**Solar panel cleaning robot: product brief**

**Who needs it and why**
- Municipal utilities and public building owners, buying by tender, clean large solar arrays by hand with poles.
- They want a battery robot that drives over the panels and brushes them clean, dry or wet, under radio control.

**What it must do**
- Clean at least 1,000 m² an hour, in strips at least 1 m wide.
- Clean up to both ends of a row without turning round.
- Work on slopes of 20° along its travel and 15° across it, stop at panel edges, and hold still if power fails.
- Cross 20 mm gaps and 3 mm steps between panels.
- Press on the glass with a mean of no more than 10 kPa under its running gear.
- Run six hours on one battery at a mean 160 W, on 24 V.

**What it must fit**
- Van and roof hatch: 1,350 mm wide, 1,150 mm long, 350 mm high.
- At most 45 kg. Each lifting point must take 200 N.
- The site's hose comes on a 20 mm pole. It hangs 250 mm from the pole's holder, pulls with up to 50 N and may come from any side. Water arrives in 10 mm tube at up to 6 bar.

**Environment and service**
- Outdoors, with rain, dust and wash water. Electrical parts to IP65.
- A worn brush is changed on site with hand tools.

**Business**
- 300 a year.
- Works cost: aim for 4,500 euros.
- The maker is a small builder of metal equipment. New tools may be no larger than 250 mm square, and two fitters assemble each robot with hand tools.

# The design

**What a sloping sheet of glass asks**

At the 45 kg limit the robot weighs 441 N. On 20° it must pull 441 × sin 20° = 151 N, plus 50 N from the hose, so 201 N. Across 15° its running gear carries 441 × sin 15° = 114 N sideways. An hour at 20 m/min with a 1.1 m brush sweeps 1,320 m². With 100 mm of overlap that is 1,200, which leaves a sixth of the time for changing rows.

**Tracks, not wheels**

Four rubber wheels 85 mm wide, each with a contact patch 20 mm long, would press with 441 / (4 × 85 × 20) = 65 kPa. Two tracks, 85 mm wide with 448 mm between axles, press with 441 / (2 × 85 × 448) = 5.8 kPa. I take tracks and steer by their speed difference. They are endless toothed belts with an 8 mm pitch and a rubber back. Three acetal rollers a side support the lower run.

Flanges on the wheels guide the belts. They are 104 mm across and the track is 112 mm high, so they stay 4 mm off the glass and clear a 3 mm step beside the belt.

**A brush at each end**

One brush would save a module of about 7 kg. But when the robot's other end reaches the edge of a row, that brush still stands 749 mm short of it, and the robot would have to turn round. With a brush at each end, 425 mm from the centre, both ends get cleaned. The brushes turn in opposite directions, so their drag on the robot largely cancels.

Four ultrasonic sensors look down 324 mm from the centre. The brush has passed the panel's edge before they see it, while the nearer track axle is still at least 94 mm inside.

**Track frames from flat plate**

Each track runs between two 6061 plates, 7.94 mm inside and 6.35 mm outside, held 106 mm apart by two square spacer bars. Spigots on the bars locate both plates and so line up the bearing seats. A bent tray between the track frames carries the battery and electronics. A welded frame would need its seats machined after welding. Flat plates are cut and then milled in one set-up.

**Drive wheels that don't hang on a gearmotor**

The drive wheel has 38 teeth and a pitch radius of 48.4 mm. Climbing with the hose takes 201 / 2 × 0.0484 = 4.9 N m a side. Turning, with an assumed friction of 0.6, adds 0.6 × 441 × 0.448 / 4 / 0.457 × 0.0484 = 3.1. The 47:1 gearmotor gives 11 N m rated and 22 peak, at 66 rpm, and its power-off brake is there to hold the robot when the supply fails.

The simple layout puts the wheel on the gearmotor's 12 mm shaft. The wheel's middle would then lie 66 mm from the motor's face. At peak, 22 / 0.0484 = 455 N of belt pull would bend the shaft to about 176 MPa, reversing every turn, and the gearbox's bearing would carry it all. So a stainless shaft runs in a bearing in each plate, and the motor's shaft enters a 12.1 mm socket that passes torque only.

A snail cam on a hexagon bar pushes the idler's axle back to tension the track. It lifts 9 mm and is turned with a spanner from above.

**Brushes that ride on springs**

A rigid brush would take the robot's weight where the glass rises. Each brush therefore hangs on a slotted beam whose two arms pivot on the outer plates. It can rise by 40 mm in front and 32 mm behind.

Two springs carry much of each module. In front, 1.4 mm wire with nine coils of 15 mm mean diameter gives 70,000 × 1.4⁴ / (8 × 15³ × 9) = 1.1 N/mm. Compressed by 27 mm, each spring pushes with 30 N. The heavier rear module gets 44 N springs. An estimated 13 to 28 N is left on each brush. Screws inside the springs limit bristle depth to 6 mm in front and 5 behind.

At 28 N and a friction of 0.5, a 130 mm brush needs 28 × 0.5 × 0.065 = 0.9 N m. Its gearmotor gives 2.7 N m at 300 rpm through a 1:1 toothed belt. The bought PVC sleeve with its nylon bristles slides on a 28 × 2 mm aluminium tube, which sags about 0.4 mm under some 19 N of brush and tube.

**A hose from any side**

A rotary union alone would have to take the pole's leverage. The hose hangs 300 mm from the swivel's axis, so it tilts the head with 50 × 0.3 = 15 N m. Two bearings 21 mm apart take 15 / 0.021 = 714 N each, against a static rating of about 1,800. The union hangs from the spindle and only passes water.

A tube leads to four fan nozzles behind the rear hood. For wet work a squeegee is let down 20 mm by hand and the hooded end leads: spray, brush, squeegee, tracks.

**Dry electrics under an open cover**

Sealing the whole cover would mean sealing the hatch, buttons and swivel too. Instead the cover has open slots, and the drivers, contactor, controller and radio receiver sit in a gasketed unit with its plugs pointing down. Windows in the tray let a hand reach them.

The stop button is in series with the contactor's coil and so cuts all drives. A 30 A fuse guards the drives and a 3 A fuse the controller. The last stretch of the front brush's lead runs in conduit to its socket. Both brush leads loop to clips on the beams, with slack for the float.

**What 300 a year allows**

The cover is 370 × 532 mm, too big for the tooling limit, so it is laser cut and bent from 5052 sheet. Moulds go only to the two belt covers, 189 mm long, and the swivel's pedestal, both in ASA. The electronics cover, 216 × 212 mm, is vacuum formed. Arms and end plates are laser cut, with fits milled or reamed. Beams, pulley bar and squeegee holder are extrusions cut to length. Shafts and bushes are turned stainless, since they stay wet.

The cost aim decides the drives: all four gearmotors share one 45 mm frame and 100 W size, rather than a special drive for each job.

**Building it and changing a brush**

The tray, inner plates and bars come first, then gearmotors, shafts and rollers. Each track slides on with its idler, and the outer plate closes the frame. Electronics, battery and cover follow. The brush modules are built on the bench, set on their springs and pinned.

To change a brush, the fitter takes off the idle end plate: three M6 screws, and two M5 of the hood at the rear. The roller draws off its drive stub and the sleeve slides off. The belt case stays shut.

**Check against the brief**

- Output and width: 1.1 m meets the 1 m asked. Dry, 1,000 m²/h holds if row changes take no more than a sixth of the time; to be tested. Wet it is missed: each return run cleans nothing, which leaves 1,200 / 2 = 600.
- Both row ends: met dry, since each brush axis lies 101 mm beyond the sensors. Missed wet: the front brush has no spray. It needs a spray bar and squeegee like the rear's, stiffer springs and a radio-switched valve that waters the leading end only, about 1.5 kg in all, so that wet work can run both ways. Whether the trailing brush, still wet, streaks the wiped glass is to be tested.
- Slopes: torque is met, 4.9 + 3.1 = 8.0 N m of 11 rated. At 41.7 kg, with nine tenths on the tracks, 20° needs a grip of 0.40, or 0.55 with the full hose pull; 15° across needs 0.30, or 0.44. Wet glass may not give that; to be tested, with a safety rope. Work needs the rope too, kept taut and clear of the brushes, from a roof anchor to an eye on the frame sized for a fall: hanging, a 45 kg robot pulls 441 N, and dropped onto a taut rope twice that, 882 N, too much for a handle. This is missed so far. Still to be worked out are how high the eye must stand for the rope to pass over the brushes, the hood and the turning hose, and what load any slack adds.
- Edge stop and power failure: the brakes are there, but each must hold 4.9 N m at the wheel, and their torque is still to be specified; stopping downhill is to be tested.
- Gaps: to be tested. A 20 mm gap passes a sensor in 60 ms at full speed, but takes longer when the robot creeps. So the controller goes by distance: it stops the robot only when a sensor has lost the glass for 30 mm of travel, counted by the track motors' Hall sensors. At a real edge that leaves 94 − 30 = 64 mm for braking before the nearer axle reaches the edge. From full speed that takes 0.334² / (2 × 0.064) = 0.87 m/s², so a grip of 0.51 down 20°, or 0.65 with the hose; if wet glass gives less, the controller must drive slower downhill. A gap running lengthwise under a sensor could also stop the robot; how to tell it from an edge is still to be worked out.
- Steps: met for clearance, with 1 mm to spare. As the tracks tip over a 3 mm edge at mid-length, the leading brush rises by about 3 × 655 / 224 − 3 = 5.8 mm, so it barely touches or misses the glass for a moment.
- Pressure: met, 5.4 kPa mean at 41.7 kg, of 10 allowed. Peaks under the rollers are higher.
- Six hours: met while new, 24 × 50 / 160 = 7.5 h. A 40 Ah battery gives 24 × 40 / 160 = 6.0 h only while new, with nothing left for ageing. I take 50 Ah, about 1.5 kg more: at 80% of that, 24 × 50 × 0.8 / 160 = 6.0 h, with nothing to spare for cold, so an aged pack's usable capacity is to be measured. On the same footprint it stands 100 × 50 / 40 − 100 = 25 mm taller. The smaller battery's plugs would have only 7 mm to spare under the latch of a lower cover, so the cover is 25 mm higher too, which adds about 0.2 kg.
- Size: met, 1,224 × 1,028 × 321 mm, or 1,076 long with the front spray, within 1,350 × 1,150 × 350.
- Mass: an estimated 41.7 kg, though the parts may add up to 44.7; met if weighing confirms it. Two handles at 200 N would lift only 40.8 kg. Half of 45 kg is 221 N, and jerk may double it to 442 N, so the handles are rated 500 N each. The front spray makes it 44.7 + 1.5 = 46.2 kg, which misses the limit, so 2 kg must come out of the beams, plates and wheels to leave a margin. Where they can spare it is still to be worked out.
- Lifting points: the spacer bars see about 38 MPa at 442 N; the bought handles are to be tested.
- Hose and water: the swivel's bearings meet the load, and the union and elbows are rated at 10 bar against 6. The pole passes only about 1 mm above the water tube's bow, so the bow must come lower, or the holder rise within the 29 mm left under 350. Whether pole and hose stay clear of the tube and the bare brush as they swing is to be tested.
- IP65: to be tested on the gasketed unit; the electrical parts outside it are bought to IP65 or better.
- Brush change: met with hand tools.
- Tools: to be confirmed with the toolmaker. The largest moulded or formed part is 216 × 212 mm, which leaves 17 mm a side for the tool's edge.
- Assembly with hand tools: met. The sheet shop presses in the nuts, studs and standoffs, and the pins are driven in with a hammer. At the tightest fit a seat grips its bearing with about 18 MPa, so pressing it in takes 0.15 × 18 × π × 32 × 9 = 2,440 N. A hand-turned tool with an M10 screw gives 10 / (0.2 × 0.010) = 5,000 N at 10 N m.
- Cost: not costed; parts and hours must be priced against the 4,500 euros before release. Shared gearmotors, bent sheet and cut extrusion serve it.
- Trade-offs: the squeegee is set by hand. Wet work in one direction only is a miss, open until the front has its spray.

**No rope eye yet**

The model that follows has no rope eye and no front spray, and it still carries the weight to be saved. These three hold up its release, and so do the sums and tests still open above.

design.py (build123d, millimetres) builds the pieces and their assembly, and ends with product, the parts list, where each made piece names the folder of its shop programs. Its other words: bodies: what moves as one, the first standing still; joins: how the copies of a body hold; joints: a tree, each at 0 in the pose drawn; stops: copies that meet at the end of a range; couples: gears, screws, belts and cables; rolls: how it runs on the floor; springs: their two ends; cables: drawn only; order: each copy with the way it comes from, and how far; show: about six seconds of the product at work; along: threaded on before the wire is fixed; yearly: how many are made in a year; spec: the ratings, loads, sizes and flows of such a product; drives: what moves each axis. Part 1 of 4:

FILE: design.py
"""Tracked solar panel cleaning robot with two roller brushes. x runs along the brushes, the bare brush is at -y, the glass is z = 0."""

import contextlib
import functools
import math

from build123d import *


# ---- Stock and threads
THIN, SHEET, HEAVY = 1.52, 1.9, 3.04  # sheet gauges
LIGHT_PLATE, PLATE, THICK_PLATE, SLAB = 4.76, 6.35, 7.94, 12.7
HEAVY_BEND = 4  # inside radius in the heavy gauge; the others bend at one thickness
G14 = 13.16  # major diameter of G1/4, ISO 228
PITCH = {3: 0.5, 4: 0.7, 5: 0.8, 6: 1, 8: 1.25, 10: 1, G14: 1.337}
CORE = {3: 2.5, 4: 3.3, 5: 4.2, 6: 5, 8: 6.8, 10: 9, G14: 11.8}
CLEAR = {3: 3.4, 4: 4.5, 5: 5.5, 6: 6.6, 8: 9}
CLINCH = {4: (5.4, 7.9, 2), 5: (6.4, 8.7, 2), 6: (8.7, 11, 4)}  # shank, body, height
POINT = 0.3  # a 118 degree drill's point, in diameters
WASHER_T, MIDDLE_WASHER_T, SMALL_WASHER_T = 1.6, 1, 0.8  # M6 and M8; M5; M4
BEARINGS = {"6002": (15, 32, 9, 20.4), "6804": (20, 32, 7, 23.8), "6802": (15, 24, 5, 17.9), "6902": (15, 28, 7, 19.2)}  # bore, outside, width, inner ring
BEARINGS["F6002"], COLLAR_D, COLLAR_T = BEARINGS["6002"], 34.25, 2.25  # with a flange on its outer ring
CIRCLIPS = {15: (14.3, 1, 1.1), 20: (19, 1.2, 1.3)}  # DIN 471: groove, ring, groove width
SEAT_PLAY = 0.01  # off a shaft that a bearing ring slides on, onto one that it is pressed on
SEATS = {name: outside - 0.02 for name, (_, outside, _, _) in BEARINGS.items()}  # N7
SEATS.update({name: BEARINGS[name][1] + 0.01 for name in ("6804", "6802")})  # H7: the drive shaft's bearings are tight on the shaft only
LEAD_IN = 0.5
DRAFT = 1  # on the moulded pedestal and drive covers

# ---- Tracks: HTD 1200-8M-85 belts with a rubber back
TRACK_X, TRACK_W = 228.5, 85
TRACK_PITCH, TRACK_TEETH, WHEEL_TEETH = 8, 150, 38
AXLE_Z, DRIVE_Y = 56, -230
WHEELBASE = (TRACK_TEETH - WHEEL_TEETH) * TRACK_PITCH / 2
IDLER_Y = DRIVE_Y + WHEELBASE
HTD_LAND = {8: 0.686, 5: 0.572}  # from the pitch line in to the land
HTD_TOOTH = [(0.362, 0), (0.296, 0.195), (0.22, 0.327), (0.12, 0.396)]  # half a tooth, in pitches
HTD_GROOVE = [(0.381, 0), (0.313, 0.2), (0, 0.438)]
WHEEL_R = WHEEL_TEETH * TRACK_PITCH / (2 * math.pi) - HTD_LAND[TRACK_PITCH]
WHEEL_W, RIM_R, HUB_R, SPOKES, SPOKE_T, WHEEL_BORE, WHEEL_VOID = 87, 41.5, 19.5, 6, 3, 20, 18.5
FLANGE_D, FLANGE_BORE, FLANGE_SCREW_R, FLANGE_SCREWS, FLANGE_TAP = 104, 36, 38.5, SPOKES, 9  # a screw at each spoke
WHEEL_KEY, WHEEL_KEY_L, WHEEL_KEY_SEAT, WHEEL_KEYWAY = 6, 32, 3.5, 12.8  # DIN 6885
TRACK_GAP = 106  # between the plates of one track
INNER_X, OUTER_X = TRACK_X - TRACK_GAP / 2, TRACK_X + TRACK_GAP / 2
CHASSIS_X = INNER_X - THICK_PLATE  # half the room between the inner plates
BAR, BAR_Z, BAR_TAP = 20, 64, 20
SPIGOT_D, SPIGOT_L, SPIGOT_SEAT, SPIGOT_PLAY = 12, 3, 3.4, 0.03  # the spacer bars locate both plates, and so both bearing seats
HANDLE_Y, HANDLE_PITCH, HANDLE_OUT, HANDLE_H, HANDLE_T, HANDLE_FOOT = -23, 120, 50, 23, 16, 12
HANDLE_SPACER_D = 14  # the frame screws clamp through these, not through the handle
BAR_YS = (HANDLE_Y - HANDLE_PITCH / 2, HANDLE_Y + HANDLE_PITCH / 2)
TIE_D, TIE_TAP = 14, 16
TENSION_Y, TENSION_TRAVEL = 142, 6
TENSION_AF, TENSION_SPIGOT_D, TENSION_SPIGOT_L = 13, 8.8, 7  # a hexagon bar that turns in the inner plate
CAM_R, CAM_STEP, CAM_T, CAM_PLAY = 14, 3, THICK_PLATE, 0.2  # a snail of three quarter circles, each a step larger: it lifts 9 and locks itself
SPARE_HOLE_PITCH = 38
YOKE_GAP, YOKE_WEB, YOKE_H, YOKE_REACH, YOKE_TIP = 99, 56, 26, 56, 10  # the track plates guide the yoke
ROLLER_D, ROLLER_W, ROLLER_AXLE_D, ROLLER_TAP = 36, 72.5, 10, 12
ROLLER_Z = AXLE_Z - WHEEL_R + HTD_TOOTH[-1][1] * TRACK_PITCH + ROLLER_D / 2
ROLLER_YS = (-120, -15, 90)
CHANNEL_W, CHANNEL_H, CHANNEL_END, CHANNEL_SCREW_X = 80, 33, 16, 16
CHANNEL_Z = BAR_Z - BAR / 2
SIDE_Z0, SIDE_Z1, SIDE_LIP_D = 34, 95, 20
SIDE_SEAT = BEARINGS["6802"][2] + 0.4  # the drive shaft's end play
FRONT_EAR, REAR_EAR = (-268, -220, 109), (196, 252, 124)  # from y, to y, top
INNER_Z0, INNER_Z1, INNER_BOSS_R, INNER_WINDOWS = 30, 82, 38, ((-140, 76), (90, 66))

# ---- Gearmotors: 45 mm planetary, brushless
MOTOR_D, GEARBOX_L, MOTOR_PILOT, MOTOR_PCD, MOTOR_SHAFT = 45, 56, 22, 35, 12
TRACK_MOTOR_L, TRACK_MOTOR_SHAFT_L, BRUSH_MOTOR_L, BRUSH_MOTOR_SHAFT_L = 153, 22.5, 145, 32
KEY, KEY_L, KEY_SEAT, KEYWAY = 4, 16, 2.5, 7.8  # DIN 6885
MOTOR_PLATE_D, MOTOR_PLATE_PCD, MOTOR_SEAT = 72, 60, MOTOR_PILOT + 0.02
DOWEL_D, DOWEL_L, DOWEL_FIT = 4, 12, 0.02  # tight in the inner plate, free in the motor plate; they centre the gearmotor
RELIEF_D, RELIEF_DEPTH = 25, 0.8  # in the motor plate, clear of the bearing's inner ring
MOTOR_X = CHASSIS_X - LIGHT_PLATE
SOCKET_D, SOCKET_DEPTH = MOTOR_SHAFT + 0.1, 24  # in the drive shaft; with this play the gearmotor gives torque and bears no side load
SOCKET_DRILL, SOCKET_KEYWAY, CHIP_HOLE = 11.8, 20.5, 5  # the keyway runs out in a cross hole
SHAFT_L = INNER_X + TRACK_GAP + BEARINGS["6802"][2] - CHASSIS_X
SHAFT_KEY_Z = TRACK_X - CHASSIS_X

# ---- Chassis
MID_Y = -8  # middle of the cover
TRAY_Z, TRAY_TOP, TRAY_Y0, TRAY_Y1, TRAY_OPEN, TRAY_FRONT_Y, TRAY_REAR_H = 28, 120, -192, 200, 110, -198, 30
FLOOR_Z = TRAY_Z + SHEET
CROSS_Y, CROSS_Z, CROSS_T, CROSS_H, CROSS_SCREWS, CROSS_TAP = 278, 47, 12, 30, 17, 14
INNER_END = CROSS_Y + 11
CROSS_TOP = CROSS_Z + CROSS_H / 2
PLUG_Z, PLUG_TURN, PLUG_BACK, PLUG_SCREWS, PLUG_THREAD, PLUG_BRACKET_W, PLUG_FOOT = 102, 40, 21, 16, 20, 36, 35
PLUG_X = 10
LEAD_D, LEAD_REACH, CONDUIT_D, CONDUIT_REACH, CONDUIT_CLIP_Y, FLOOR_CLIP_AT = 7, 11, 12, 14, -178, (-130, 190)
BATTERY, BATTERY_Y, PAD_T = (196, 150, 125), -118, 3  # it drops straight past the open hatch
BATTERY_TOP = FLOOR_Z + PAD_T + BATTERY[2]
POLES = [(s * 16, BATTERY[1] / 2 - 24) for s in (-1, 1)]
STRAP_Y, STRAP_W, STRAP_T = -105, 25, 1.5
GUIDE_L, GUIDE_H, GUIDE_FOOT, GUIDE_SCREWS, GUIDE_SCREW_Y, GUIDE_SIDE_Y = 60, 30, 22, 36, 14, -155
GUIDE_LIP, GUIDE_FLARE = 12, 30

# ---- Sealed electronics unit
UNIT_Y, UNIT_Z, UNIT_W, UNIT_L, UNIT_RIM, UNIT_H, UNIT_WALL, UNIT_DRAFT = 86, 82, 216, 212, 19, 50, 1.7, 4
UNIT_SHEET = 2.5  # the cover's sheet, before it is formed
FRAME_STOP_D, FRAME_STOP_L, FRAME_STOP_HOLE = 7.1, 8, 8.5  # the screws clamp the frame onto clinch standoffs, which stand free in the cover's holes
GASKET_T, GASKET_SET = 4.76, FRAME_STOP_L - HEAVY - UNIT_WALL  # 3/16 inch closed-cell foam; it holds the cover's flange up against the frame
UNIT_TOP = UNIT_Z + HEAVY
UNIT_EDGE = 8  # from the plate's edge to its clinch studs and standoffs
UNIT_CORNERS = [(a * (UNIT_W / 2 - UNIT_EDGE), b * (UNIT_L / 2 - UNIT_EDGE)) for a in (-1, 1) for b in (-1, 1)]
UNIT_PITCH, FRAME_PLAY = 80, 1  # a stiff frame spreads the screws' force over the cover's flange
UNIT_SIDES = [p for a in (-1, 1) for b in (-UNIT_PITCH, 0, UNIT_PITCH) for p in ((a * (UNIT_W / 2 - UNIT_EDGE), b), (b, a * (UNIT_L / 2 - UNIT_EDGE)))]
VENT_AT, VENT_D, VENT_THREAD = (6, 52), 12, 10  # M12 x 1.5; it lets air through, but no water
LEG_D, LEG_TAP = 10, 12
GLAND_D, PORT_XS, PORT_Y, PORT_WINDOW = 16, (-72, -40, -4, 34, 68), 72, (180, 60)  # two rows of ports in its floor; a hand reaches them through the tray
SMA_D, SMA_PITCH, SMA_XS, SMA_Y, SMA_WINDOW = 6.35, 25.4 / 36, (48, 64, 80), 8, (56, 40)  # SMA, 1/4-36 UNS
M12_D, M12_FACE, M12_TAIL, M12_REACH, M12_BEND, M12_ARM = 12, 4, 15, 8.5, 21.5, 29  # IEC 61076-2-101
MOTOR_PLUG_BEND, MOTOR_PLUG_ARM = 32, 40
BOARD_W, BOARD_L, BOARD_T, BOARD_X, BOARD_LIFT, BOARD_SCREWS = 80, 100, 1.6, -45, 25, (72, 92)
BOARD_PLUGS = {"supply": (33, -30), "coil": (33, -16), "drivers": (33, -1), "radio": (33, 14), "rtk": (33, 29),
               "front sensors": (12, -43), "rear sensors": (12, 43), "lid": (-14, 43)}
BOARD_PIN_PITCH = 2.5  # JST XH
DRIVER, CONTACTOR, FUSE, RTK, RADIO = (60, 50, 20), (32, 32, 34), (26, 36, 18), (56, 36, 16), (30, 18, 8)
DRIVER_ATS, CONTACTOR_AT, FUSE_AT, RTK_AT, RADIO_AT = ((BOARD_X, -27), (BOARD_X, 27)), (28, -28), (68, -30), (48, 37), (25, 8)
DRIVER_MINUS = [(x + DRIVER[0] / 2, y - 10, 17.5) for x, y in DRIVER_ATS]  # terminals, always on the battery's minus
FUSE_STUDS = {"battery": (0, -11), "drives": (-6, 11), "board": (7, 11)}
EAR = 5  # from a unit's case to its studs

# ---- Cover
LID_Z, LID_X, LID_Y, BEVEL_X, BEVEL_Y, LID_BEND = 195, 148, 266, 185, 161, 3
HOUSING_INSET, HOUSING_OPEN_Y = 2, (-208, 224)  # the lid's plug passes behind the electronics unit
LOUVRES, LOUVRE_PITCH, LOUVRE_W, LOUVRE_H, LOUVRE_Z = 15, 9, 3, 22, 148
POSTS = [(s * x, y) for s in (-1, 1) for x, y in ((121, -161), (135, -12), (135, 135))]
POST_AF, POST_STUD, POST_TAP = 12, 9, 14
POST_L = LID_Z - SHEET - TRAY_TOP - THIN
HATCH_W, HATCH_Y0, HATCH_Y1, HATCH_GAP = 218, -200, -31, 0.8
HINGE_Y, HINGE_Z, HINGE_L, HINGE_LEAF, HINGE_T, HINGE_SCREWS = HATCH_Y0 - HATCH_GAP / 2, LID_Z + 3.5, 58, 17, 2, (36, 22)
LATCH_Y, LATCH_W, LATCH_L, LATCH_STUDS, LATCH_TRAVEL = -75, 46, 66, 60, 5
STRIKE_L, STRIKE_W, STRIKE_LEDGE = 250, 80, 6
STRIKE_Y = HATCH_Y1 - STRIKE_LEDGE + STRIKE_W / 2
ANTENNA_AT, ANTENNA_D, ANTENNA_H, ANTENNA_STUD = (103, -239), 54, 21, 16  # the lid is its ground plane
BUTTON_XS, BUTTON_Y, BUTTON_D = (-60, 0, 60), 143, 19
GRILLE_W, GRILLE_L, GRILLE_Y, GRILLE_PITCH, GRILLE_SLOT = 164, 60, 81, 10, 2.5
DISPLAY_Y, DISPLAY_DOWN, DISPLAY_L, DISPLAY_W, DISPLAY_RIM = -99, 25, 92, 23, 2
DISPLAY_GRIP = 2.2  # from its rim to its catches: the lid and both coats of powder

# ---- Water swivel; heights from the lid
SWIVEL_Y, SWIVEL_TURN, OUTLET_TURN = 3, -34, 12
PEDESTAL_W, PEDESTAL_L, PEDESTAL_FOOT, PEDESTAL_SHOULDER, PEDESTAL_D, PEDESTAL_H = 86, 50, 13, 41, 40, 76
PEDESTAL_SCREWS, PEDESTAL_WALL, PEDESTAL_TOWER = (70, 23), 3, 52
SPACER_D, SPACER_L = 8, 5  # the screws clamp through these, not through the plastic
PEDESTAL_SEAT = HEAVY + SPACER_L
COLUMN_D, COLUMN_FOOT_D, COLUMN_FOOT_H, COLUMN_H = 33, 42, 37, 73  # inside the pedestal; it takes the pole's leverage
COLUMN_BORE, COLUMN_SHOULDER, COLUMN_SCREWS, COLUMN_TAP = 28.4, 25, (28, 21), 10.5
COLUMN_SEATS = (45, COLUMN_H - BEARINGS["6902"][2])  # undersides of the head's two bearings
RING_SPACER_D, RING_SPACER_BORE, RING_SPACER_PLAY = 19, 15.5, 0.1  # between their inner rings
HEAD_Z, SPINDLE_FLANGE_D, SPINDLE_FLANGE_T, SPINDLE_PCD, SPINDLE_BOSS, SPINDLE_BOSS_H = 81, 36, 4, 28, 18, 5.5
SPINDLE_END, SPINDLE_THREAD, SPINDLE_TAP = 42.5, 8, 9  # G1/4, male below and female above
UNION_D, UNION_Z0, UNION_Z1, OUTLET_Z, OUTLET_Y = 26, 4, 32.5, 16, 11  # it hangs from the spindle and bears no side load
NIPPLE_D, NIPPLE_L, NIPPLE_HOLE = 18, 40, 19  # it keeps the union from turning, and sets the tube outside the turning head
HEAD_W, HEAD_BACK, HEAD_REACH, HEAD_T = 62, 22, 56, LIGHT_PLATE
POLE_L = 250  # from the holder to where the hose hangs
HOLDER_W, HOLDER_BASE, HOLDER_H, HOLDER_ROUND, HOLDER_BORE, HOLDER_BORE_Z, HOLDER_SCREWS = 32, 8, 53, 11, 20.5, 33, 47
ELBOW_H, ELBOW_REACH, TUBE_D, WATER_BORE = 16.5, 27, 10, 8

# ---- Brush modules, given for the rear one; the front one is the same, turned about z
BEAM_L, CELL, BEAM_Y0, BEAM_Z, BEAM_TAP = 1150, 22.5, 335, 73, 18
SLOT_OPEN, SLOT_LIP, SLOT_W, SLOT_DEPTH = 6.2, 1.6, 11, 6.3  # slot 6
BEAM_Y, BEAM_X = BEAM_Y0 + CELL / 2, BEAM_L / 2
BEAM_ZS = (BEAM_Z - CELL, BEAM_Z, BEAM_Z + CELL)
BEAM_LOW, BEAM_TOP = BEAM_Z - 1.5 * CELL, BEAM_Z + 1.5 * CELL
BEAM_HOLE_X = 388
BRUSH_Y, BRUSH_Z, BRUSH_D, BRUSH_L, BRUSH_X = 425, 65, 130, 1100, 13
TUFT_ROWS, TUFT_PITCH, SLEEVE_D, SLEEVE_PLAY = 20, 22, 34, 0.6
CORE_D, CORE_WALL, CORE_L, CORE_X, CORE_SEAT, PLUG_L, CORE_PIN, CORE_PIN_IN = 28, 2, 1120, 10, 24.5, 40, 5, 20
SLEEVE_ROOM = 4  # to the idle stub's collar: at 60 C the sleeve has outgrown its tube by 2.3
DRIVE_PIN_IN, DRIVE_PIN_L, NOTCH_W, NOTCH_L = 10, 35, 5.3, 12.8  # the drive stub's pin turns tube and sleeve by their notches
END_R, END_SEAT, END_LIP_D = 30, 6.5, 27
BEARING_X = BEAM_X + THICK_PLATE - END_SEAT  # inner face of the driven bearing, which locates the roller between the plate's lip and a cap
CAP_D, CAP_T, CAP_BORE, CAP_PCD, CAP_SCREWS, CAP_PLAY = 54, 4.5, 28, 44, 3, 0.1
COLLAR_SEAT_D = 35  # the idle bearing's flange lies flush in the plate's inner face, so that it can't walk out
BELT_PITCH, BELT_TEETH, BELT_W, PULLEY_TEETH, BELT_RISE, BELT_ADJUST = 5, 73, 9, 24, 5, 2  # HTD 365-5M-9
BELT_C = (BELT_TEETH - PULLEY_TEETH) * BELT_PITCH / 2
BELT_ANGLE = 180 - BELT_RISE
BRUSH_MOTOR_AT = (BELT_C * math.cos(math.radians(BELT_ANGLE)), BELT_C * math.sin(math.radians(BELT_ANGLE)))
PULLEY_X, PULLEY_HUB, PULLEY_FACE, PULLEY_KEY_X = 587.6, 7, 14, 598
CASE_X0, CASE_X1, CASE_WALL, CASE_PLAY = 575.5, 612, 2.7, 0.5
CASE_SCREWS = [(-53, -3), (-53, 12)]  # from the brush axis
GABLE_SCREWS = [(-37, -6), (-37, 12)]  # a key reaches them between the belt's spans
ARM_X = OUTER_X + PLATE + WASHER_T
CORNER_LEG, CORNER_T, CORNER_WEB, CORNER_SCREW, CORNER_Z0, CORNER_Z1 = 60, 5, 39, 48, 54, 104
CORNER_X = ARM_X + PLATE + CORNER_SCREW
BEAM_HOLES = [(s * x, z) for s in (-1, 1) for x, zs in ((BEAM_HOLE_X, BEAM_ZS), (CORNER_X, BEAM_ZS[:1])) for z in zs]
FRONT_PIVOT, REAR_PIVOT, FRONT_STOPS, REAR_STOPS = (-194, 70), (240, 84), [(0, 17.5), (0, -17.5)], [(-33, 17)]
ARM_HOLE = (-223, 79)
SLOT_SWING = (-4, 10)  # what the arms' slots allow, from where the tips touch the glass
FLOAT = (-1.5, SLOT_SWING[1])  # as the depth screws are set: the tips go in by 6 in front and 5 behind
DEPTH_X, DEPTH_Y, DEPTH_M, DEPTH_SCREW_L = INNER_X - THICK_PLATE / 2, 321, 6, 35  # a turn moves the brush by 2; from 5 clear, for parking, to 13 deep
BLOCK_W, BLOCK_L, BLOCK_H, BLOCK_SCREWS, BLOCK_POCKET = 50, 25, 16, 34, 4
SPRING_D, SPRING_PLAY, SPRING_Z, PEG_W, PEG_Z, HORN_ROOT = 16.4, 0.6, 40, 10, 52, 54  # on the horns of the inner plates
SPRING_L = BEAM_Z - BLOCK_H / 2 + BLOCK_POCKET - SPRING_Z
SPRINGS = {"front": (1.4, 9, 56), "rear": (1.6, 8.5, 50)}  # wire, active coils, free length; a pair puts two thirds of a module's weight on the tracks
PIVOT_D, PIVOT_M, PIVOT_BORE, PIVOT_COLLAR = 10, 6, 6.2, 16
STOP_D, STOP_M, STOP_BORE, STOP_RIM, STOP_SLOT = 8, 5, 5.2, 12, 8.4
REAR_STOP_OUT = 19  # of the long screw that holds a rear stop bush
ARM_PLAY, BUSH_L = 0.2, 8.4  # the screws clamp the bushes, not the arms
IDLE_PLAY = 0.8  # each way at a roller's idle bearing, for the sawn lengths of beam and tube
SENSOR_X, SENSOR_OUT, SENSOR_Z = 264, 11, 36  # on the beams, 25 or more from the tracks and in line with their outer edges; 20 of the height are blind
SENSOR_D, SENSOR_THREAD, SENSOR_L, SENSOR_LEAD_D, SENSOR_LEAD_REACH = 12, 40, 47, 4, 9
SHELF_W, SHELF_L, SHELF_T, SHELF_SCREWS = 44, 20, 12, 30
# The squeegee's holder is riveted to two hangers. As drawn it is raised, for dry work. For wet work two thumb screws let it down until the lip
# meets the glass; the float then presses it on, and the hooded end leads: spray, brush, squeegee, tracks.
BLADE_L, BLADE_T, BLADE_BEAD, BLADE_LIFT = 1138, 1.6, 3.9, 20
RAIL_L, RAIL_Y, RAIL_Z, RAIL_D, RAIL_SLIT, RAIL_TAP = 1149, 361, 39.5, 7, 1.9, 6.5  # the holder's channel, which takes the blade's bead
RAIL_WEB, RAIL_H, RAIL_PLAY, RAIL_FOOT_Y, RAIL_FOOT_T = 1.5, 28, 0.3, 340, 2
HANGER_X, HANGER_W, HANGER_FOOT, HANGER_RIM, RIVET_D, RIVET_PITCH = 219, 30, 20, 7.5, 3, 16
RIDGE_Y, RIDGE_Z, ROOF, ROOF_LEG, HOOD_BEND = 430, 153.5, 32, 85, 3
HOOD_L, HOOD_SEAM = BEAM_L / 3, 0.4
SPLICE_L, SPLICE_LEG, SPLICE_X, SPLICE_DOWN = 96, 55, 35, (22, 45)
HOOD_END_X, HOOD_END_DOWN, TAB_DOWN = 557, (22, 62), (12, 72)
GABLE_JOINTS = [(0, -26), (-34, -44), (34, -44)]  # from the ridge
PIPE_D, PIPE_WALL, PIPE_L, PIPE_Y, PIPE_TAP, NOZZLE_XS = 14, 2.5, 886, 527, 10, (-354, -118, 118, 354)
NOZZLE_M, NOZZLE_THREAD, BOSS_D, BOSS_H, BOSS_HOLE, BOSS_SPIGOT = 6, 6, 12, 4, 8, 2.2
CLIP_X, CLIP_T, CLIP_W, CLIP_SCREW = 382, 1.5, 14, 15
STAY_W, STAY_FOOT, STAY_ARM, STAY_SCREWS, STAY_DOWN = 30, 26, 30, 16, 71
RISER_D, RISER_NECK, RISER_BELOW, RISER_H, RISER_TAP, RISER_CROSS = 22, 19, 10, 25, 9, 14.29
LEAD_CLIP_X, LEAD_CLIP_D = 92, 18
BEAM_CLIP_X = -130  # for the rear lead

UP, DOWN = (Align.CENTER, Align.CENTER, Align.MIN), (Align.CENTER, Align.CENTER, Align.MAX)
X, Y, Z = Vector(1, 0, 0), Vector(0, 1, 0), Vector(0, 0, 1)


# ======== Shared features
def polar(r, angle):
    return r * math.cos(math.radians(angle)), r * math.sin(math.radians(angle))


def ring_of(pcd, count=4, first=45):
    return [polar(pcd / 2, first + 360 * k / count) for k in range(count)]


def grid(w, l, x=0, y=0):
    return [(x + a * w / 2, y + b * l / 2) for a in (-1, 1) for b in (-1, 1)]


def facing(at, way, x=None):
    """The place at a point, with its z along way."""
    return Plane(Vector(at), x_dir=x or (Y if abs(Vector(way).X) > 0.99 else X), z_dir=way).location


def holes(places, d, depth=60):
    """Plain holes about the z of each place."""
    with Locations(*places):
        Cylinder(d / 2, depth, mode=Mode.SUBTRACT)


def revolved(profile):
    """A round body from its half section (r, z)."""
    with BuildPart() as body:
        with BuildSketch(Plane.XZ):
            Polygon(*profile, align=None)
        revolve(axis=Axis.Z)
    return body.part


def drill_depth(m, depth):
    return depth + 3 * PITCH[m]


def tapped(places, m, depth):
    """Blind tapped holes that go in against the z of each place."""
    r, floor = CORE[m] / 2, drill_depth(m, depth)
    hole = revolved([(0, 1), (m / 2, 1), (m / 2, -depth), (r, -depth), (r, -floor), (0, -floor - POINT * 2 * r)])
    with Locations(*places):
        add(hole, mode=Mode.SUBTRACT)


def countersunk(places, m):
    """Through holes for ISO 10642 heads."""
    head = 1.12 * m + 0.05
    hole = revolved([(0, 0), (head, 0), (CLEAR[m] / 2, CLEAR[m] / 2 - head), (CLEAR[m] / 2, -20), (0, -20)])
    with Locations(*places):
        add(hole, mode=Mode.SUBTRACT)


def lead_in(places, d):
    """Chamfers the mouth of a bore at each place."""
    with Locations(*places):
        Cone(d / 2, d / 2 + LEAD_IN, LEAD_IN, align=DOWN, mode=Mode.SUBTRACT)


def key_seat(r, z, width, length, depth):
    with BuildPart() as seat:
        with BuildSketch(Plane.YZ.offset(r - depth)):
            with Locations((0, z)):
                SlotOverall(length, width, rotation=90)
        extrude(amount=depth + 1)
    return seat.part


def after_bend(root, t, r, angle=90):
    """The outer face of a flange. root lies on the sheet's outer face: x along the bend, y toward the flange, z through the sheet."""
    out, up = polar(1, 90 - angle)
    return Plane(root.from_local_coords((0, (r + t) * out, (r + t) * (1 - up))), root.x_dir, root.z_dir * up - root.y_dir * out)


def flange(root, outline, t, r, angle=90):
    """A bend and its flange; the outline's first two corners lie on the bend."""
    (x0, _), (x1, _) = outline[:2]
    with BuildPart() as bent:
        section = Face(Wire.make_polygon([root.from_local_coords(p) for p in ((x0, 0, 0), (x1, 0, 0), (x1, 0, t), (x0, 0, t))]))
        revolve(section, Axis(root.from_local_coords((0, 0, r + t)), root.x_dir), angle)
        with BuildSketch(after_bend(root, t, r, angle)):
            Polygon(*outline, align=None)
        extrude(amount=t)
    return bent.part


def strip(width, height, centre=0):
    return [(centre - width / 2, 0), (centre + width / 2, 0), (centre + width / 2, height), (centre - width / 2, height)]


def edge(at, outward):
    """The root of a flange on a floor that lies on z = 0."""
    return Plane(Vector(at), x_dir=Vector(outward).cross(Z), z_dir=Z)


def angle_bracket(width, foot, height, t, r):
    """A bent angle: its heel runs along x through the origin, its foot lies toward +y, its wall stands up."""
    with BuildPart() as bracket:
        with BuildSketch():
            with Locations((0, r + t)):
                Rectangle(width, foot - r - t, align=(Align.CENTER, Align.MIN))
        extrude(amount=t)
        add(flange(edge((0, r + t, 0), -Y), strip(width, height - r - t), t, r))
        fillet(bracket.edges().filter_by(Axis.Z).group_by(Axis.Y)[-1] + bracket.edges().filter_by(Axis.Y).group_by(Axis.Z)[-1], 3)
    return bracket.part


def toothed(teeth, pitch):
    """The outline of an HTD pulley, with a groove on +x."""
    r = teeth * pitch / (2 * math.pi) - HTD_LAND[pitch]
    (mouth, _), (flank, knee), (_, root) = [(u * pitch, d * pitch) for u, d in HTD_GROOVE]
    lip, step, edges = math.degrees(mouth / r), 360 / teeth, []
    for k in range(teeth):
        a = k * step
        low, high = [Vector(r - knee, s * flank).rotate(Axis.Z, a) for s in (-1, 1)]
        edges += [Edge.make_line(polar(r, a - lip), low), Edge.make_three_point_arc(low, polar(r - root, a), high), Edge.make_line(high, polar(r, a + lip)),
                  Edge.make_three_point_arc(polar(r, a + lip), polar(r, a + step / 2), polar(r, a + step - lip))]
    return Face(Wire(edges))


# ======== Tracks
SPIGOTS, DOWELS = [(y, BAR_Z - AXLE_Z) for y in BAR_YS], ring_of(MOTOR_PLATE_PCD, 2, 0)


def track_plate_holes():
    """Holes that both plates of a track share, in a sketch about the axles' height."""
    with Locations(*SPIGOTS, (TENSION_Y, BAR_Z - AXLE_Z)):
        Circle(CLEAR[8] / 2, mode=Mode.SUBTRACT)
    with Locations((HANDLE_Y, BAR_Z - AXLE_Z)):
        Circle(CLEAR[6] / 2, mode=Mode.SUBTRACT)
    with Locations((IDLER_Y - TENSION_TRAVEL, 0)):
        SlotCenterToCenter(4 * TENSION_TRAVEL, 8.4, mode=Mode.SUBTRACT)


def make_side_plate_left():
    (f0, f1, f_top), (r0, r1, r_top) = FRONT_EAR, REAR_EAR
    outline = [(f0, SIDE_Z0), (r1, SIDE_Z0), (r1, r_top), (r0, r_top), (r0, SIDE_Z1), (f1, SIDE_Z1), (f1, f_top), (f0, f_top)]
    with BuildPart() as plate:
        with BuildSketch() as face:
            Polygon(*[(y, z - AXLE_Z) for y, z in outline], align=None)
            fillet(face.vertices(), 6)
            track_plate_holes()
            with Locations(*[(TENSION_Y, BAR_Z - AXLE_Z + s * SPARE_HOLE_PITCH / 2) for s in (-1, 1)], (IDLER_Y, BAR_Z - AXLE_Z - SPARE_HOLE_PITCH / 2)):
                Circle(CLEAR[5] / 2, mode=Mode.SUBTRACT)
        extrude(amount=PLATE)
        for (y, z), stops in ((FRONT_PIVOT, FRONT_STOPS), (REAR_PIVOT, REAR_STOPS)):
            holes([(y, z - AXLE_Z)], PIVOT_M)
            holes([(y + a, z + b - AXLE_Z) for a, b in stops], STOP_M)
        with Locations((DRIVE_Y, 0, PLATE)):  # seat of the 6802 bearing
            CounterBoreHole(SIDE_LIP_D / 2, SEATS["6802"] / 2, SIDE_SEAT)
        lead_in([(DRIVE_Y, 0, PLATE)], SEATS["6802"])
        holes(seats := [(y, z, PLATE) for y, z in SPIGOTS], SPIGOT_D, 2 * SPIGOT_SEAT)
        lead_in(seats, SPIGOT_D)
    return plate.part


def make_side_plate_right():
    with BuildPart() as plate:
        add(make_side_plate_left())
        mirror(about=Plane.XY.offset(PLATE / 2), mode=Mode.REPLACE)
    return plate.part


def horn():
    """The end of an inner plate: a seat for a module's spring, and a peg that guides it and takes the depth screw."""
    seat, peg = SPRING_D / 2 + SPRING_PLAY, PEG_W / 2
    return [(INNER_END, INNER_Z1), (INNER_END, HORN_ROOT), (DEPTH_Y - seat - 2, SPRING_Z), (DEPTH_Y - peg, SPRING_Z), (DEPTH_Y - peg, PEG_Z),
            (DEPTH_Y + peg, PEG_Z), (DEPTH_Y + peg, SPRING_Z), (DEPTH_Y + seat, SPRING_Z), (DEPTH_Y + seat, INNER_Z0)]


def make_inner_plate():
    with BuildPart() as plate:
        with BuildSketch() as face:
            Polygon(*[(s * y, z - AXLE_Z) for s in (-1, 1) for y, z in horn()[::-s]], align=None)
            fillet(face.vertices().filter_by(lambda v: v.Y + AXLE_Z > PEG_Z + 1 or v.Y + AXLE_Z < SPRING_Z - 1), 5)
            fillet(face.vertices().filter_by(lambda v: abs(v.Y + AXLE_Z - PEG_Z) < 0.01 and abs(v.X) > DEPTH_Y - PEG_W), 1)
            with Locations((DRIVE_Y, 0)):
                Circle(INNER_BOSS_R)
                Circle(SEATS["6804"] / 2, mode=Mode.SUBTRACT)  # seat of the 6804 bearing
            track_plate_holes()
            for y, length in INNER_WINDOWS:
                with Locations((y, 0)):
                    SlotOverall(length, 28, mode=Mode.SUBTRACT)
            with Locations(*grid(2 * CROSS_Y, CROSS_SCREWS, 0, CROSS_Z - AXLE_Z)):
                Circle(CLEAR[5] / 2, mode=Mode.SUBTRACT)
        extrude(amount=THICK_PLATE)
        holes([(DRIVE_Y + y, z) for y, z in ring_of(MOTOR_PLATE_PCD)], 5)
        holes([(DRIVE_Y + y, z) for y, z in DOWELS], DOWEL_D - DOWEL_FIT)
        holes(SPIGOTS, SPIGOT_D)
        for points, d in (([(DRIVE_Y, 0)], SEATS["6804"]), (SPIGOTS, SPIGOT_D)):
            lead_in([facing((y, z, top), way) for y, z in points for top, way in ((0, -Z), (THICK_PLATE, Z))], d)
    return plate.part


def bar_ends(length, points=((0, 0),)):
    return [facing((s * length / 2, y, z), s * X) for s in (-1, 1) for y, z in points]


def make_spacer_bar():
    """Along z; its shoulders lie on z = 0 and a track's gap higher."""
    length = TRACK_GAP + 2 * SPIGOT_L
    with BuildPart() as bar:
        Box(BAR, BAR, TRACK_GAP, align=UP)
        with Locations((0, 0, -SPIGOT_L)):
            add(revolved(rod_profile(SPIGOT_D - SPIGOT_PLAY, length)))
        tapped([facing((0, 0, -SPIGOT_L), -Z), Pos(0, 0, length - SPIGOT_L)], 8, BAR_TAP + SPIGOT_L)
        holes([facing((0, 0, TRACK_GAP / 2 + s * CHANNEL_SCREW_X), Y) for s in (-1, 1)], CLEAR[6])
    return bar.part


def tension_spigot():
    r = TENSION_SPIGOT_D / 2
    return [(0, 0), (r, 0), (r, LEAD_IN - TENSION_SPIGOT_L), (r - LEAD_IN, -TENSION_SPIGOT_L), (0, -TENSION_SPIGOT_L)]


def make_tension_bar():
    """Along z, from the inner plate to the side plate, whose screw locks it."""
    with BuildPart() as bar:
        hexagon(TENSION_AF, 0, TRACK_GAP)
        add(revolved(tension_spigot()))
        tapped([(0, 0, TRACK_GAP)], 8, BAR_TAP)
    return bar.part


CAM_CENTRES, CAM_FLAT = ring_of(CAM_STEP * math.sqrt(2), first=135)[:3], CAM_R - CAM_STEP / 2


def make_tension_cam():
    with BuildPart() as cam:
        with BuildSketch():
            with BuildLine():
                arcs = [CenterArc(centre, CAM_R + k * CAM_STEP, 90 * k, 90) for k, centre in enumerate(CAM_CENTRES)]
                Polyline(arcs[-1] @ 1, (CAM_FLAT, -CAM_FLAT), arcs[0] @ 0)
            make_face()
            RegularPolygon((TENSION_AF + CAM_PLAY) / 2, 6, major_radius=False, rotation=30, mode=Mode.SUBTRACT)
        extrude(amount=CAM_T)
        holes([facing((CAM_FLAT, 0, CAM_T / 2), X)], 4, 2 * CAM_FLAT)
    return cam.part


def rod_profile(d, length, c=0.5):
    return [(0, 0), (d / 2 - c, 0), (d / 2, c), (d / 2, length - c), (d / 2 - c, length), (0, length)]


def tapped_rod(profile, m, depth):
    with BuildPart() as rod:
        add(revolved(profile))
        tapped([facing((0, 0, 0), -Z), Pos(0, 0, profile[-1][1])], m, depth)
    return rod.part


def make_tie_rod():
    return tapped_rod(rod_profile(TIE_D, TRACK_GAP), 6, TIE_TAP)


def make_cross_member():
    with BuildPart() as bar:
        Box(2 * CHASSIS_X, CROSS_T, CROSS_H)
        tapped(bar_ends(2 * CHASSIS_X, [(0, s * CROSS_SCREWS / 2) for s in (-1, 1)]), 5, CROSS_TAP)
        tapped([(PLUG_X + s * PLUG_SCREWS / 2, 0, CROSS_H / 2) for s in (-1, 1)], 4, 10)
    return bar.part


@functools.cache
def wheel_section():
    """The extruded pulley bar: toothed rim, spokes, screw bosses and hub."""
    with BuildSketch() as voids:
        Circle(RIM_R)
        Circle(HUB_R, mode=Mode.SUBTRACT)
        with PolarLocations(RIM_R / 2, SPOKES):
            Rectangle(RIM_R + 2, SPOKE_T, mode=Mode.SUBTRACT)
        with PolarLocations(FLANGE_SCREW_R, FLANGE_SCREWS):
            Circle(5, mode=Mode.SUBTRACT)
        fillet(voids.vertices(), 1.2)
    with BuildSketch() as section:
        add(toothed(WHEEL_TEETH, TRACK_PITCH))
        add(voids.sketch, mode=Mode.SUBTRACT)
        Circle(WHEEL_VOID / 2, mode=Mode.SUBTRACT)
    return section.sketch


def wheel_bore(seats):
    """Half section of a wheel's bore, from z = 0 up."""
    r, outside, width = WHEEL_BORE / 2, SEATS["6002"], BEARINGS["6002"][2]
    half = [(outside / 2 + 0.5, 0), (outside / 2, 0.5), (outside / 2, width), (r + 3, width), (r + 3, width + 1), (r, width + 1)] if seats else [(r + 0.5, 0), (r, 0.5)]
    return half + [(a, WHEEL_W - z) for a, z in half[::-1]]


def wheel(seats):
    with BuildPart() as drum:
        extrude(wheel_section(), amount=WHEEL_W)
        add(revolved([(0, 0), *wheel_bore(seats), (0, WHEEL_W)]), mode=Mode.SUBTRACT)
        tapped([facing((x, y, z), way) for x, y in ring_of(2 * FLANGE_SCREW_R, FLANGE_SCREWS, 0) for z, way in ((0, -Z), (WHEEL_W, Z))], 4, FLANGE_TAP)
    return drum.part


def make_drive_wheel():
    with BuildPart() as drum:
        add(wheel(seats=False))
        Box(WHEEL_KEYWAY, WHEEL_KEY, WHEEL_W, align=(Align.MIN, Align.CENTER, Align.MIN), mode=Mode.SUBTRACT)
    return drum.part


def make_idler_wheel():
    return wheel(seats=True)


def make_wheel_flange():
    with BuildPart() as disc:
        with BuildSketch():
            Circle(FLANGE_D / 2)
            Circle(FLANGE_BORE / 2, mode=Mode.SUBTRACT)
            with PolarLocations(FLANGE_SCREW_R, FLANGE_SCREWS):
                Circle(CLEAR[4] / 2, mode=Mode.SUBTRACT)
        extrude(amount=THIN)
    return disc.part


def groove(d, z, way=1):
    """Corners of a DIN 471 groove that begins at z."""
    root, _, width = CIRCLIPS[d]
    z0, z1 = sorted((z, z + way * width))
    return [(d / 2 - SEAT_PLAY / 2, z0), (root / 2, z0), (root / 2, z1), (d / 2 - SEAT_PLAY / 2, z1)]


def drive_shaft_profile():
    """From the motor's end: 6804 journal, collar, wheel seat, circlip groove, 6802 journal."""
    r, large, small = (WHEEL_BORE - SEAT_PLAY) / 2, *[(BEARINGS[name][0] + SEAT_PLAY) / 2 for name in ("6804", "6802")]
    collar, seat, step = BEARINGS["6804"][2], SHAFT_KEY_Z - WHEEL_W / 2, OUTER_X - CHASSIS_X
    return [(0, 0.3), (large - 0.5, 0.3), (large, 0.8), (large, collar), (11.5, collar), (11.5, seat), (r, seat), *groove(WHEEL_BORE, seat + WHEEL_W),
            (r, step - 3.5), (8.75, step - 2), (8.75, step), (small, step), (small, SHAFT_L - 0.8), (small - 0.5, SHAFT_L - 0.3), (0, SHAFT_L - 0.3)]


def make_drive_shaft():
    r = SOCKET_D / 2
    with BuildPart() as shaft:
        add(revolved(drive_shaft_profile()))
        add(revolved([(0, 0), (r + 0.7, 0), (r, 0.7), (r, SOCKET_DEPTH), (SOCKET_DRILL / 2, SOCKET_DEPTH), (0, SOCKET_DEPTH + POINT * SOCKET_DRILL)]), mode=Mode.SUBTRACT)
        Box(KEYWAY, KEY, SOCKET_KEYWAY, align=(Align.MIN, Align.CENTER, Align.MIN), mode=Mode.SUBTRACT)
        holes([facing((WHEEL_BORE / 2, 0, SOCKET_KEYWAY), X)], CHIP_HOLE, WHEEL_BORE)
        add(key_seat(WHEEL_BORE / 2, SHAFT_KEY_Z, WHEEL_KEY, WHEEL_KEY_L, WHEEL_KEY_SEAT), mode=Mode.SUBTRACT)
    return shaft.part


def idler_axle_profile():
    d, end = BEARINGS["6002"][0], (TRACK_GAP - WHEEL_W) / 2
    plain = rod_profile(d - SEAT_PLAY, TRACK_GAP)
    return [*plain[:3], *groove(d, end, -1), *groove(d, TRACK_GAP - end), *plain[3:]]


def make_idler_axle():
    return tapped_rod(idler_axle_profile(), 8, BAR_TAP)


def make_tension_yoke():
    """The web lies on z = 0; the forks straddle the idler and push on its axle."""
    bend, axle = HEAVY + HEAVY_BEND, HEAVY + YOKE_REACH
    edge_of_fork = [(YOKE_WEB / 2, 0), (YOKE_WEB / 2, 10), (YOKE_H / 2, axle + YOKE_TIP - bend)]
    fork = [(-YOKE_WEB / 2, 0), *edge_of_fork, *[(-x, y) for x, y in edge_of_fork[:0:-1]]]
    with BuildPart() as yoke:
        Box(YOKE_GAP - 2 * HEAVY_BEND, YOKE_WEB, HEAVY, align=UP)
        for s in (-1, 1):
            add(flange(edge((s * (YOKE_GAP / 2 - HEAVY_BEND), 0, 0), s * X), fork, HEAVY, HEAVY_BEND))
        with BuildSketch(Plane.YZ):
            with Locations((0, axle + 0.15 + YOKE_TIP)):
                SlotCenterToCenter(2 * YOKE_TIP, BEARINGS["6002"][0] + 0.3, rotation=90)
        extrude(amount=YOKE_GAP, both=True, mode=Mode.SUBTRACT)
    return yoke.part


def make_roller_channel():
    """The web lies on z = 0, the cheeks stand up; it is fitted upside down."""
    bend, length, middle = HEAVY + HEAVY_BEND, ROLLER_YS[-1] - ROLLER_YS[0] + 2 * CHANNEL_END, (ROLLER_YS[0] + ROLLER_YS[-1]) / 2
    with BuildPart() as channel:
        with Locations((0, middle)):
            Box(CHANNEL_W - 2 * bend, length, HEAVY, align=UP)
        for s in (-1, 1):
            add(flange(edge((s * (CHANNEL_W / 2 - bend), middle, 0), s * X), strip(length, CHANNEL_H - bend), HEAVY, HEAVY_BEND))
        fillet(channel.edges().filter_by(Axis.X).group_by(Axis.Z)[-1], 5)
        holes([facing((0, y, CHANNEL_Z - ROLLER_Z), X) for y in ROLLER_YS], CLEAR[5], 2 * CHANNEL_W)
        holes([(s * CHANNEL_SCREW_X, y) for s in (-1, 1) for y in BAR_YS], CLINCH[6][0], 4 * HEAVY)
    return channel.part


def make_support_roller():
    with BuildPart() as roller:
        add(revolved(rod_profile(ROLLER_D, ROLLER_W, 1.5)))
        holes([(0, 0)], ROLLER_AXLE_D, 3 * ROLLER_W)
    return roller.part


def roller_axle_profile():
    return rod_profile(ROLLER_AXLE_D - 0.15, CHANNEL_W - 2 * HEAVY, 0.4)


def make_roller_axle():
    return tapped_rod(roller_axle_profile(), 5, ROLLER_TAP)


def make_motor_plate():
    with BuildPart() as plate:
        Cylinder(MOTOR_PLATE_D / 2, LIGHT_PLATE, align=UP)
        holes([(0, 0)], MOTOR_SEAT)
        holes(DOWELS, DOWEL_D + DOWEL_FIT)
        holes([(0, 0, LIGHT_PLATE)], RELIEF_D, 2 * RELIEF_DEPTH)
        holes(ring_of(MOTOR_PLATE_PCD), CLEAR[5])
        countersunk([(x, y, LIGHT_PLATE) for x, y in ring_of(MOTOR_PCD, first=0)], 4)
    return plate.part


# ======== Chassis
GUIDES = [Pos(s * (BATTERY[0] / 2 + 0.5), GUIDE_SIDE_Y) * Rot(0, 0, -90 * s) for s in (-1, 1)] + [Pos(0, BATTERY_Y + BATTERY[1] / 2 + 0.5)]
GUIDE_HOLES = [(guide * Pos(s * GUIDE_SCREWS / 2, GUIDE_SCREW_Y)).position for guide in GUIDES for s in (-1, 1)]

def make_chassis_tray():
    bend, height, length, middle = 2 * SHEET, TRAY_TOP - TRAY_Z, TRAY_Y1 - TRAY_Y0, (TRAY_Y0 + TRAY_Y1) / 2
    front, rear = TRAY_FRONT_Y + bend, TRAY_Y1 + bend
    with BuildPart() as tray:
        with BuildSketch():
            with Locations((0, middle)):
                Rectangle(2 * (CHASSIS_X - bend), length)
            with Locations((0, (front + rear) / 2)):
                Rectangle(2 * TRAY_OPEN - 8, rear - front)
            with Locations(*[(s * (BATTERY[0] / 2 + 2), STRAP_Y) for s in (-1, 1)]):
                SlotOverall(STRAP_W + 6, 4, rotation=90, mode=Mode.SUBTRACT)
            with Locations(*[(0, UNIT_Y + s * PORT_Y) for s in (-1, 1)]):  # windows under the plugs; they drain the tray too
                RectangleRounded(*PORT_WINDOW, 10, mode=Mode.SUBTRACT)
            with Locations((SMA_XS[1], UNIT_Y + SMA_Y)):
                RectangleRounded(*SMA_WINDOW, 10, mode=Mode.SUBTRACT)
            with Locations(*[(x, UNIT_Y + y) for x, y in UNIT_CORNERS]):
                Circle(CLEAR[4] / 2, mode=Mode.SUBTRACT)
            with Locations(*GUIDE_HOLES):
                Circle(CLEAR[4] / 2, mode=Mode.SUBTRACT)
        extrude(amount=SHEET)
        for s in (-1, 1):
            root = edge((s * (CHASSIS_X - bend), middle, 0), s * X)
            add(flange(root, strip(length, height - 2 * bend), SHEET, SHEET))
            wall = after_bend(root, SHEET, SHEET)
            add(flange(wall.shift_origin(wall.from_local_coords((0, height - 2 * bend))), strip(length, CHASSIS_X - bend - TRAY_OPEN), SHEET, SHEET))
        add(flange(edge((0, rear, 0), Y), strip(2 * TRAY_OPEN - 8, TRAY_REAR_H), SHEET, SHEET))
        add(flange(edge((0, front, 0), -Y), strip(2 * TRAY_OPEN - 8, height - bend - 2), SHEET, SHEET))
        with BuildSketch(Plane.XZ.offset(-front)) as truss:  # the battery bay's front is a truss
            Polygon((-52, 72), (0, 22), (52, 72), align=None)
            for s in (-1, 1):
                Polygon((s * 22, 20), (s * 92, 20), (s * 92, 72), (s * 76, 72), align=None)
            fillet(truss.vertices(), 4)
        extrude(amount=2 * bend, mode=Mode.SUBTRACT)
        holes([facing((0, y, BAR_Z - TRAY_Z), X) for y in BAR_YS], CLEAR[8], 3 * CHASSIS_X)
        holes([facing((0, HANDLE_Y, BAR_Z - TRAY_Z), X)], CLEAR[6], 3 * CHASSIS_X)
        holes([(x, y, height) for x, y in POSTS], CLINCH[6][0], 10)
        holes([facing((CHASSIS_X, CONDUIT_CLIP_Y, PLUG_Z - CONDUIT_REACH - TRAY_Z), X)], CLINCH[5][0], 10)
        holes([(FLOOR_CLIP_AT[0] - LEAD_REACH, FLOOR_CLIP_AT[1])], CLEAR[5], 10)
    return tray.part


def make_battery_guide():
    """An angle with its foot toward +y; its lip leans that way too, and leads the battery in."""
    bend, root = 2 * SHEET, edge((0, 2 * SHEET, 0), -Y)
    wall = after_bend(root, SHEET, SHEET)
    with BuildPart() as guide:
        with BuildSketch():
            with Locations((0, bend)):
                Rectangle(GUIDE_L, GUIDE_FOOT - bend, align=(Align.CENTER, Align.MIN))
        extrude(amount=SHEET)
        add(flange(root, strip(GUIDE_L, GUIDE_H - bend), SHEET, SHEET))
        add(flange(wall.shift_origin(wall.from_local_coords((0, GUIDE_H - bend))), strip(GUIDE_L, GUIDE_LIP), SHEET, SHEET, GUIDE_FLARE))
        fillet(guide.edges().filter_by(Axis.Z).group_by(Axis.Y)[-1], 3)
        holes([(s * GUIDE_SCREWS / 2, GUIDE_SCREW_Y) for s in (-1, 1)], CLINCH[4][0], 4 * SHEET)
    return guide.part


def make_battery_pad():
    with BuildPart() as pad:
        with BuildSketch():
            RectangleRounded(BATTERY[0] - 10, BATTERY[1] - 10, 8)
        extrude(amount=PAD_T)
    return pad.part


def make_plug_bracket():
    with BuildPart() as bracket:
        add(angle_bracket(PLUG_BRACKET_W, PLUG_FOOT, PLUG_Z - CROSS_TOP + 15, HEAVY, HEAVY_BEND))
        holes([facing((0, 0, PLUG_Z - CROSS_TOP), Y)], PLUG_THREAD + 0.4, 10)
        with Locations((0, 0, PLUG_Z - CROSS_TOP)):  # the socket's lead slips in here
            Box(LEAD_D + 1, 10, PLUG_THREAD, align=UP, mode=Mode.SUBTRACT)
        holes([(x, PLUG_BACK + y) for x, y in ring_of(PLUG_SCREWS, 2, PLUG_TURN)], CLEAR[4])
    return bracket.part


# ======== Electronics unit
def ears(size, at=(0, 0), along_x=False):
    """The two fixing holes of a bought unit."""
    return [(at[0] + s * (size[0] / 2 + EAR) * along_x, at[1] + s * (size[1] / 2 + EAR) * (not along_x)) for s in (-1, 1)]


UNIT_STUDS = [p for at in DRIVER_ATS for p in ears(DRIVER, at, True)] + ears(CONTACTOR, CONTACTOR_AT) + ears(FUSE, FUSE_AT) + ears(RTK, RTK_AT, True)
PORTS = {name: (x, s * PORT_Y) for s, row in ((-1, ("front left sensor", "left track", "right track", "battery", "front right sensor")),
                                              (1, ("rear left sensor", "rear brush", "front brush", "lid", "rear right sensor"))) for name, x in zip(row, PORT_XS)}
GLANDS = [PORTS[name] for name in ("battery", "rear brush", "front brush")]  # for leads that end in a plug or socket of their own
SMAS = [(x, SMA_Y) for x in SMA_XS]


def unit_rim(corner=8):
    with BuildSketch() as rim:
        RectangleRounded(UNIT_W, UNIT_L, corner)
    return rim.sketch


def make_electronics_plate():
    with BuildPart() as plate:
        extrude(unit_rim(), amount=HEAVY)
        holes(UNIT_SIDES, FRAME_STOP_D)
        for name, at in PORTS.items():
            holes([at], (PLUG_THREAD if "track" in name else GLAND_D) + 0.3)
        holes(SMAS, SMA_D + 0.25)
        holes([VENT_AT], VENT_D + 0.3)
        holes(UNIT_CORNERS, 4)  # clinch studs shut these holes and the next
        holes(UNIT_STUDS + grid(*BOARD_SCREWS, BOARD_X), 3)
    return plate.part


def unit_opening(wall):
    """The inside of the cover at its flange, grown by a wall."""
    with BuildSketch() as opening:
        RectangleRounded(UNIT_W - 2 * (UNIT_RIM - wall), UNIT_L - 2 * (UNIT_RIM - wall), 14 + wall)
    return opening.sketch


def make_electronics_gasket():
    with BuildPart() as gasket:
        extrude(unit_rim(), amount=GASKET_T)
        holes(UNIT_SIDES, FRAME_STOP_D + 0.1)
        extrude(unit_opening(0), amount=GASKET_T, mode=Mode.SUBTRACT)
    return gasket.part


def make_electronics_frame():
    with BuildPart() as frame:
        extrude(unit_rim(), amount=HEAVY)
        holes(UNIT_SIDES, CLEAR[4])
        extrude(unit_opening(UNIT_WALL + FRAME_PLAY), amount=HEAVY, mode=Mode.SUBTRACT)
    return frame.part


def unit_dome(wall):
    """The forming tool's shape, or that shape grown by a wall."""
    with BuildPart() as dome:
        extrude(unit_opening(wall), amount=UNIT_H + wall, taper=UNIT_DRAFT)
        fillet(dome.edges().group_by(Axis.Z)[-1], 6 + wall)
    return dome.part


def make_electronics_cover():
    with BuildPart() as cover:
        extrude(unit_rim(corner=0.5), amount=UNIT_WALL)
        holes(UNIT_SIDES, FRAME_STOP_HOLE)
        add(unit_dome(UNIT_WALL))
        add(unit_dome(0), mode=Mode.SUBTRACT)
    return cover.part


def make_electronics_leg():
    return tapped_rod(rod_profile(LEG_D, UNIT_Z - FLOOR_Z), 4, LEG_TAP)


def make_controller_board():
    with BuildPart() as board:
        with BuildSketch():
            Rectangle(BOARD_W, BOARD_L)
            with Locations(*grid(*BOARD_SCREWS)):
                Circle(3.2 / 2, mode=Mode.SUBTRACT)
        extrude(amount=BOARD_T)
    return board.part


# ======== Cover
def make_lower_housing():
    """An eight-sided pan about the cover's middle, whose walls end just under the lid."""
    bend, relief = 2 * THIN, 1.5
    x0, x1, y0, y1 = LID_X - HOUSING_INSET, BEVEL_X - HOUSING_INSET, LID_Y - HOUSING_INSET, BEVEL_Y - 1
    high = LID_Z - SHEET - 0.9 - TRAY_TOP
    low = LID_Z - (x1 - LID_X) - SHEET * math.sqrt(2) - 0.5 - TRAY_TOP
    half = [(x0, y0, high), (x1, y1, low), (x1, -y1, low), (x0, -y0, high)]
    corners = half + [(-x, -y, z) for x, y, z in half]
    with BuildPart() as pan:
        with BuildSketch():
            Polygon(*[(x, y) for x, y, _ in corners], align=None)
            offset(amount=-bend, kind=Kind.INTERSECTION)
            with Locations((0, sum(HOUSING_OPEN_Y) / 2 - MID_Y)):
                RectangleRounded(2 * TRAY_OPEN + 2, HOUSING_OPEN_Y[1] - HOUSING_OPEN_Y[0], 5, mode=Mode.SUBTRACT)
            with Locations(*[(x, y - MID_Y) for x, y in POSTS]):
                Circle(CLEAR[6] / 2, mode=Mode.SUBTRACT)
        extrude(amount=THIN)
        for (xa, ya, za), (xb, yb, zb) in zip(corners, corners[1:] + corners[:1]):
            run = Vector(xb - xa, yb - ya)
            outward = Z.cross(run).normalized()
            start, end = [relief + 0.8 * (z == high) for z in (za, zb)]
            top_a, top_b = [z - bend + (other - z) * gap / run.length for z, other, gap in ((za, zb, start), (zb, za, end))]
            add(flange(edge(Vector(xa, ya) - outward * bend, outward), [(start, 0), (run.length - end, 0), (run.length - end, top_b), (start, top_a)], THIN, THIN))
        with BuildSketch(Plane.XZ.offset(y0)):
            with Locations((0, LOUVRE_Z - TRAY_TOP)), GridLocations(LOUVRE_PITCH, 1, LOUVRES, 1):
                SlotOverall(LOUVRE_H, LOUVRE_W, rotation=90)
        extrude(amount=-THIN, mode=Mode.SUBTRACT)
    return pan.part


DISPLAY = Pos(LID_X, DISPLAY_Y, 0) * Rot(0, 45, 0) * Pos(DISPLAY_DOWN, 0, 0)  # on the right bevel, from the lid's top


def make_lid():
    """The top face lies on z = 0."""
    setback = (LID_BEND + SHEET) * math.tan(math.radians(45 / 2))
    slope = (BEVEL_X - LID_X) * math.sqrt(2) - setback
    with BuildSketch() as grille:
        with GridLocations(GRILLE_PITCH, 1, int((GRILLE_W + GRILLE_L) / GRILLE_PITCH) - 2, 1):
            Rectangle(2 * GRILLE_L, GRILLE_SLOT, rotation=45)
        Rectangle(GRILLE_W, GRILLE_L, mode=Mode.INTERSECT)
    with BuildPart() as lid:
        with BuildSketch():
            with Locations((0, MID_Y)):
                Rectangle(2 * (LID_X - setback), 2 * LID_Y)
            with Locations((0, (HATCH_Y0 + HATCH_Y1) / 2)):
                RectangleRounded(HATCH_W + 2 * HATCH_GAP, HATCH_Y1 - HATCH_Y0 + 2 * HATCH_GAP, 4 + HATCH_GAP, mode=Mode.SUBTRACT)
            with Locations((0, GRILLE_Y)):
                add(grille.sketch, mode=Mode.SUBTRACT)
        extrude(amount=-SHEET)
        for s in (-1, 1):
            root = Plane((s * (LID_X - setback), MID_Y, 0), x_dir=s * Y, z_dir=-Z)
            add(flange(root, [(-LID_Y, 0), (LID_Y, 0), (BEVEL_Y, slope), (-BEVEL_Y, slope)], SHEET, LID_BEND, 45))
        holes(POSTS, CLEAR[6], 6)
        holes([(x, BUTTON_Y) for x in BUTTON_XS], BUTTON_D + 0.3)
        holes([ANTENNA_AT], ANTENNA_STUD + 0.4)
        holes(grid(*PEDESTAL_SCREWS, 0, SWIVEL_Y), CLEAR[4])
        holes(grid(*HINGE_SCREWS, 0, HINGE_Y)[::2], CLINCH[4][0])
        with Locations(DISPLAY):
            Box(DISPLAY_W - 2 * DISPLAY_RIM + 0.4, DISPLAY_L - 2 * DISPLAY_RIM + 0.4, 10, mode=Mode.SUBTRACT)
    return lid.part


def make_hatch():
    """About the hinge's line; the top face lies on z = 0."""
    with BuildPart() as hatch:
        with BuildSketch():
            with Locations((0, (HATCH_Y0 + HATCH_Y1) / 2 - HINGE_Y)):
                RectangleRounded(HATCH_W, HATCH_Y1 - HATCH_Y0, 4)
            with Locations((0, LATCH_Y - HINGE_Y)):
                RectangleRounded(LATCH_W + 0.5, LATCH_L + 0.5, 3, mode=Mode.SUBTRACT)
        extrude(amount=-SHEET)
        holes(grid(*HINGE_SCREWS)[1::2], CLINCH[4][0])
        holes([(s * LATCH_STUDS / 2, LATCH_Y - HINGE_Y) for s in (-1, 1)], 4)
    return hatch.part


def make_hatch_strike():  # spot welded under the lid, where it also carries the swivel
    with BuildPart() as strike:
        with BuildSketch():
            RectangleRounded(STRIKE_L, STRIKE_W, 3)
        extrude(amount=HEAVY)
        holes(grid(*PEDESTAL_SCREWS, 0, SWIVEL_Y - STRIKE_Y), CLINCH[4][0])
    return strike.part


def post_stud():
    """M6, with a relief."""
    return [(0, 0), (2.3, 0), (2.3, -2), (3, -2), (3, 0.7 - POST_STUD), (2.3, -POST_STUD), (0, -POST_STUD)]
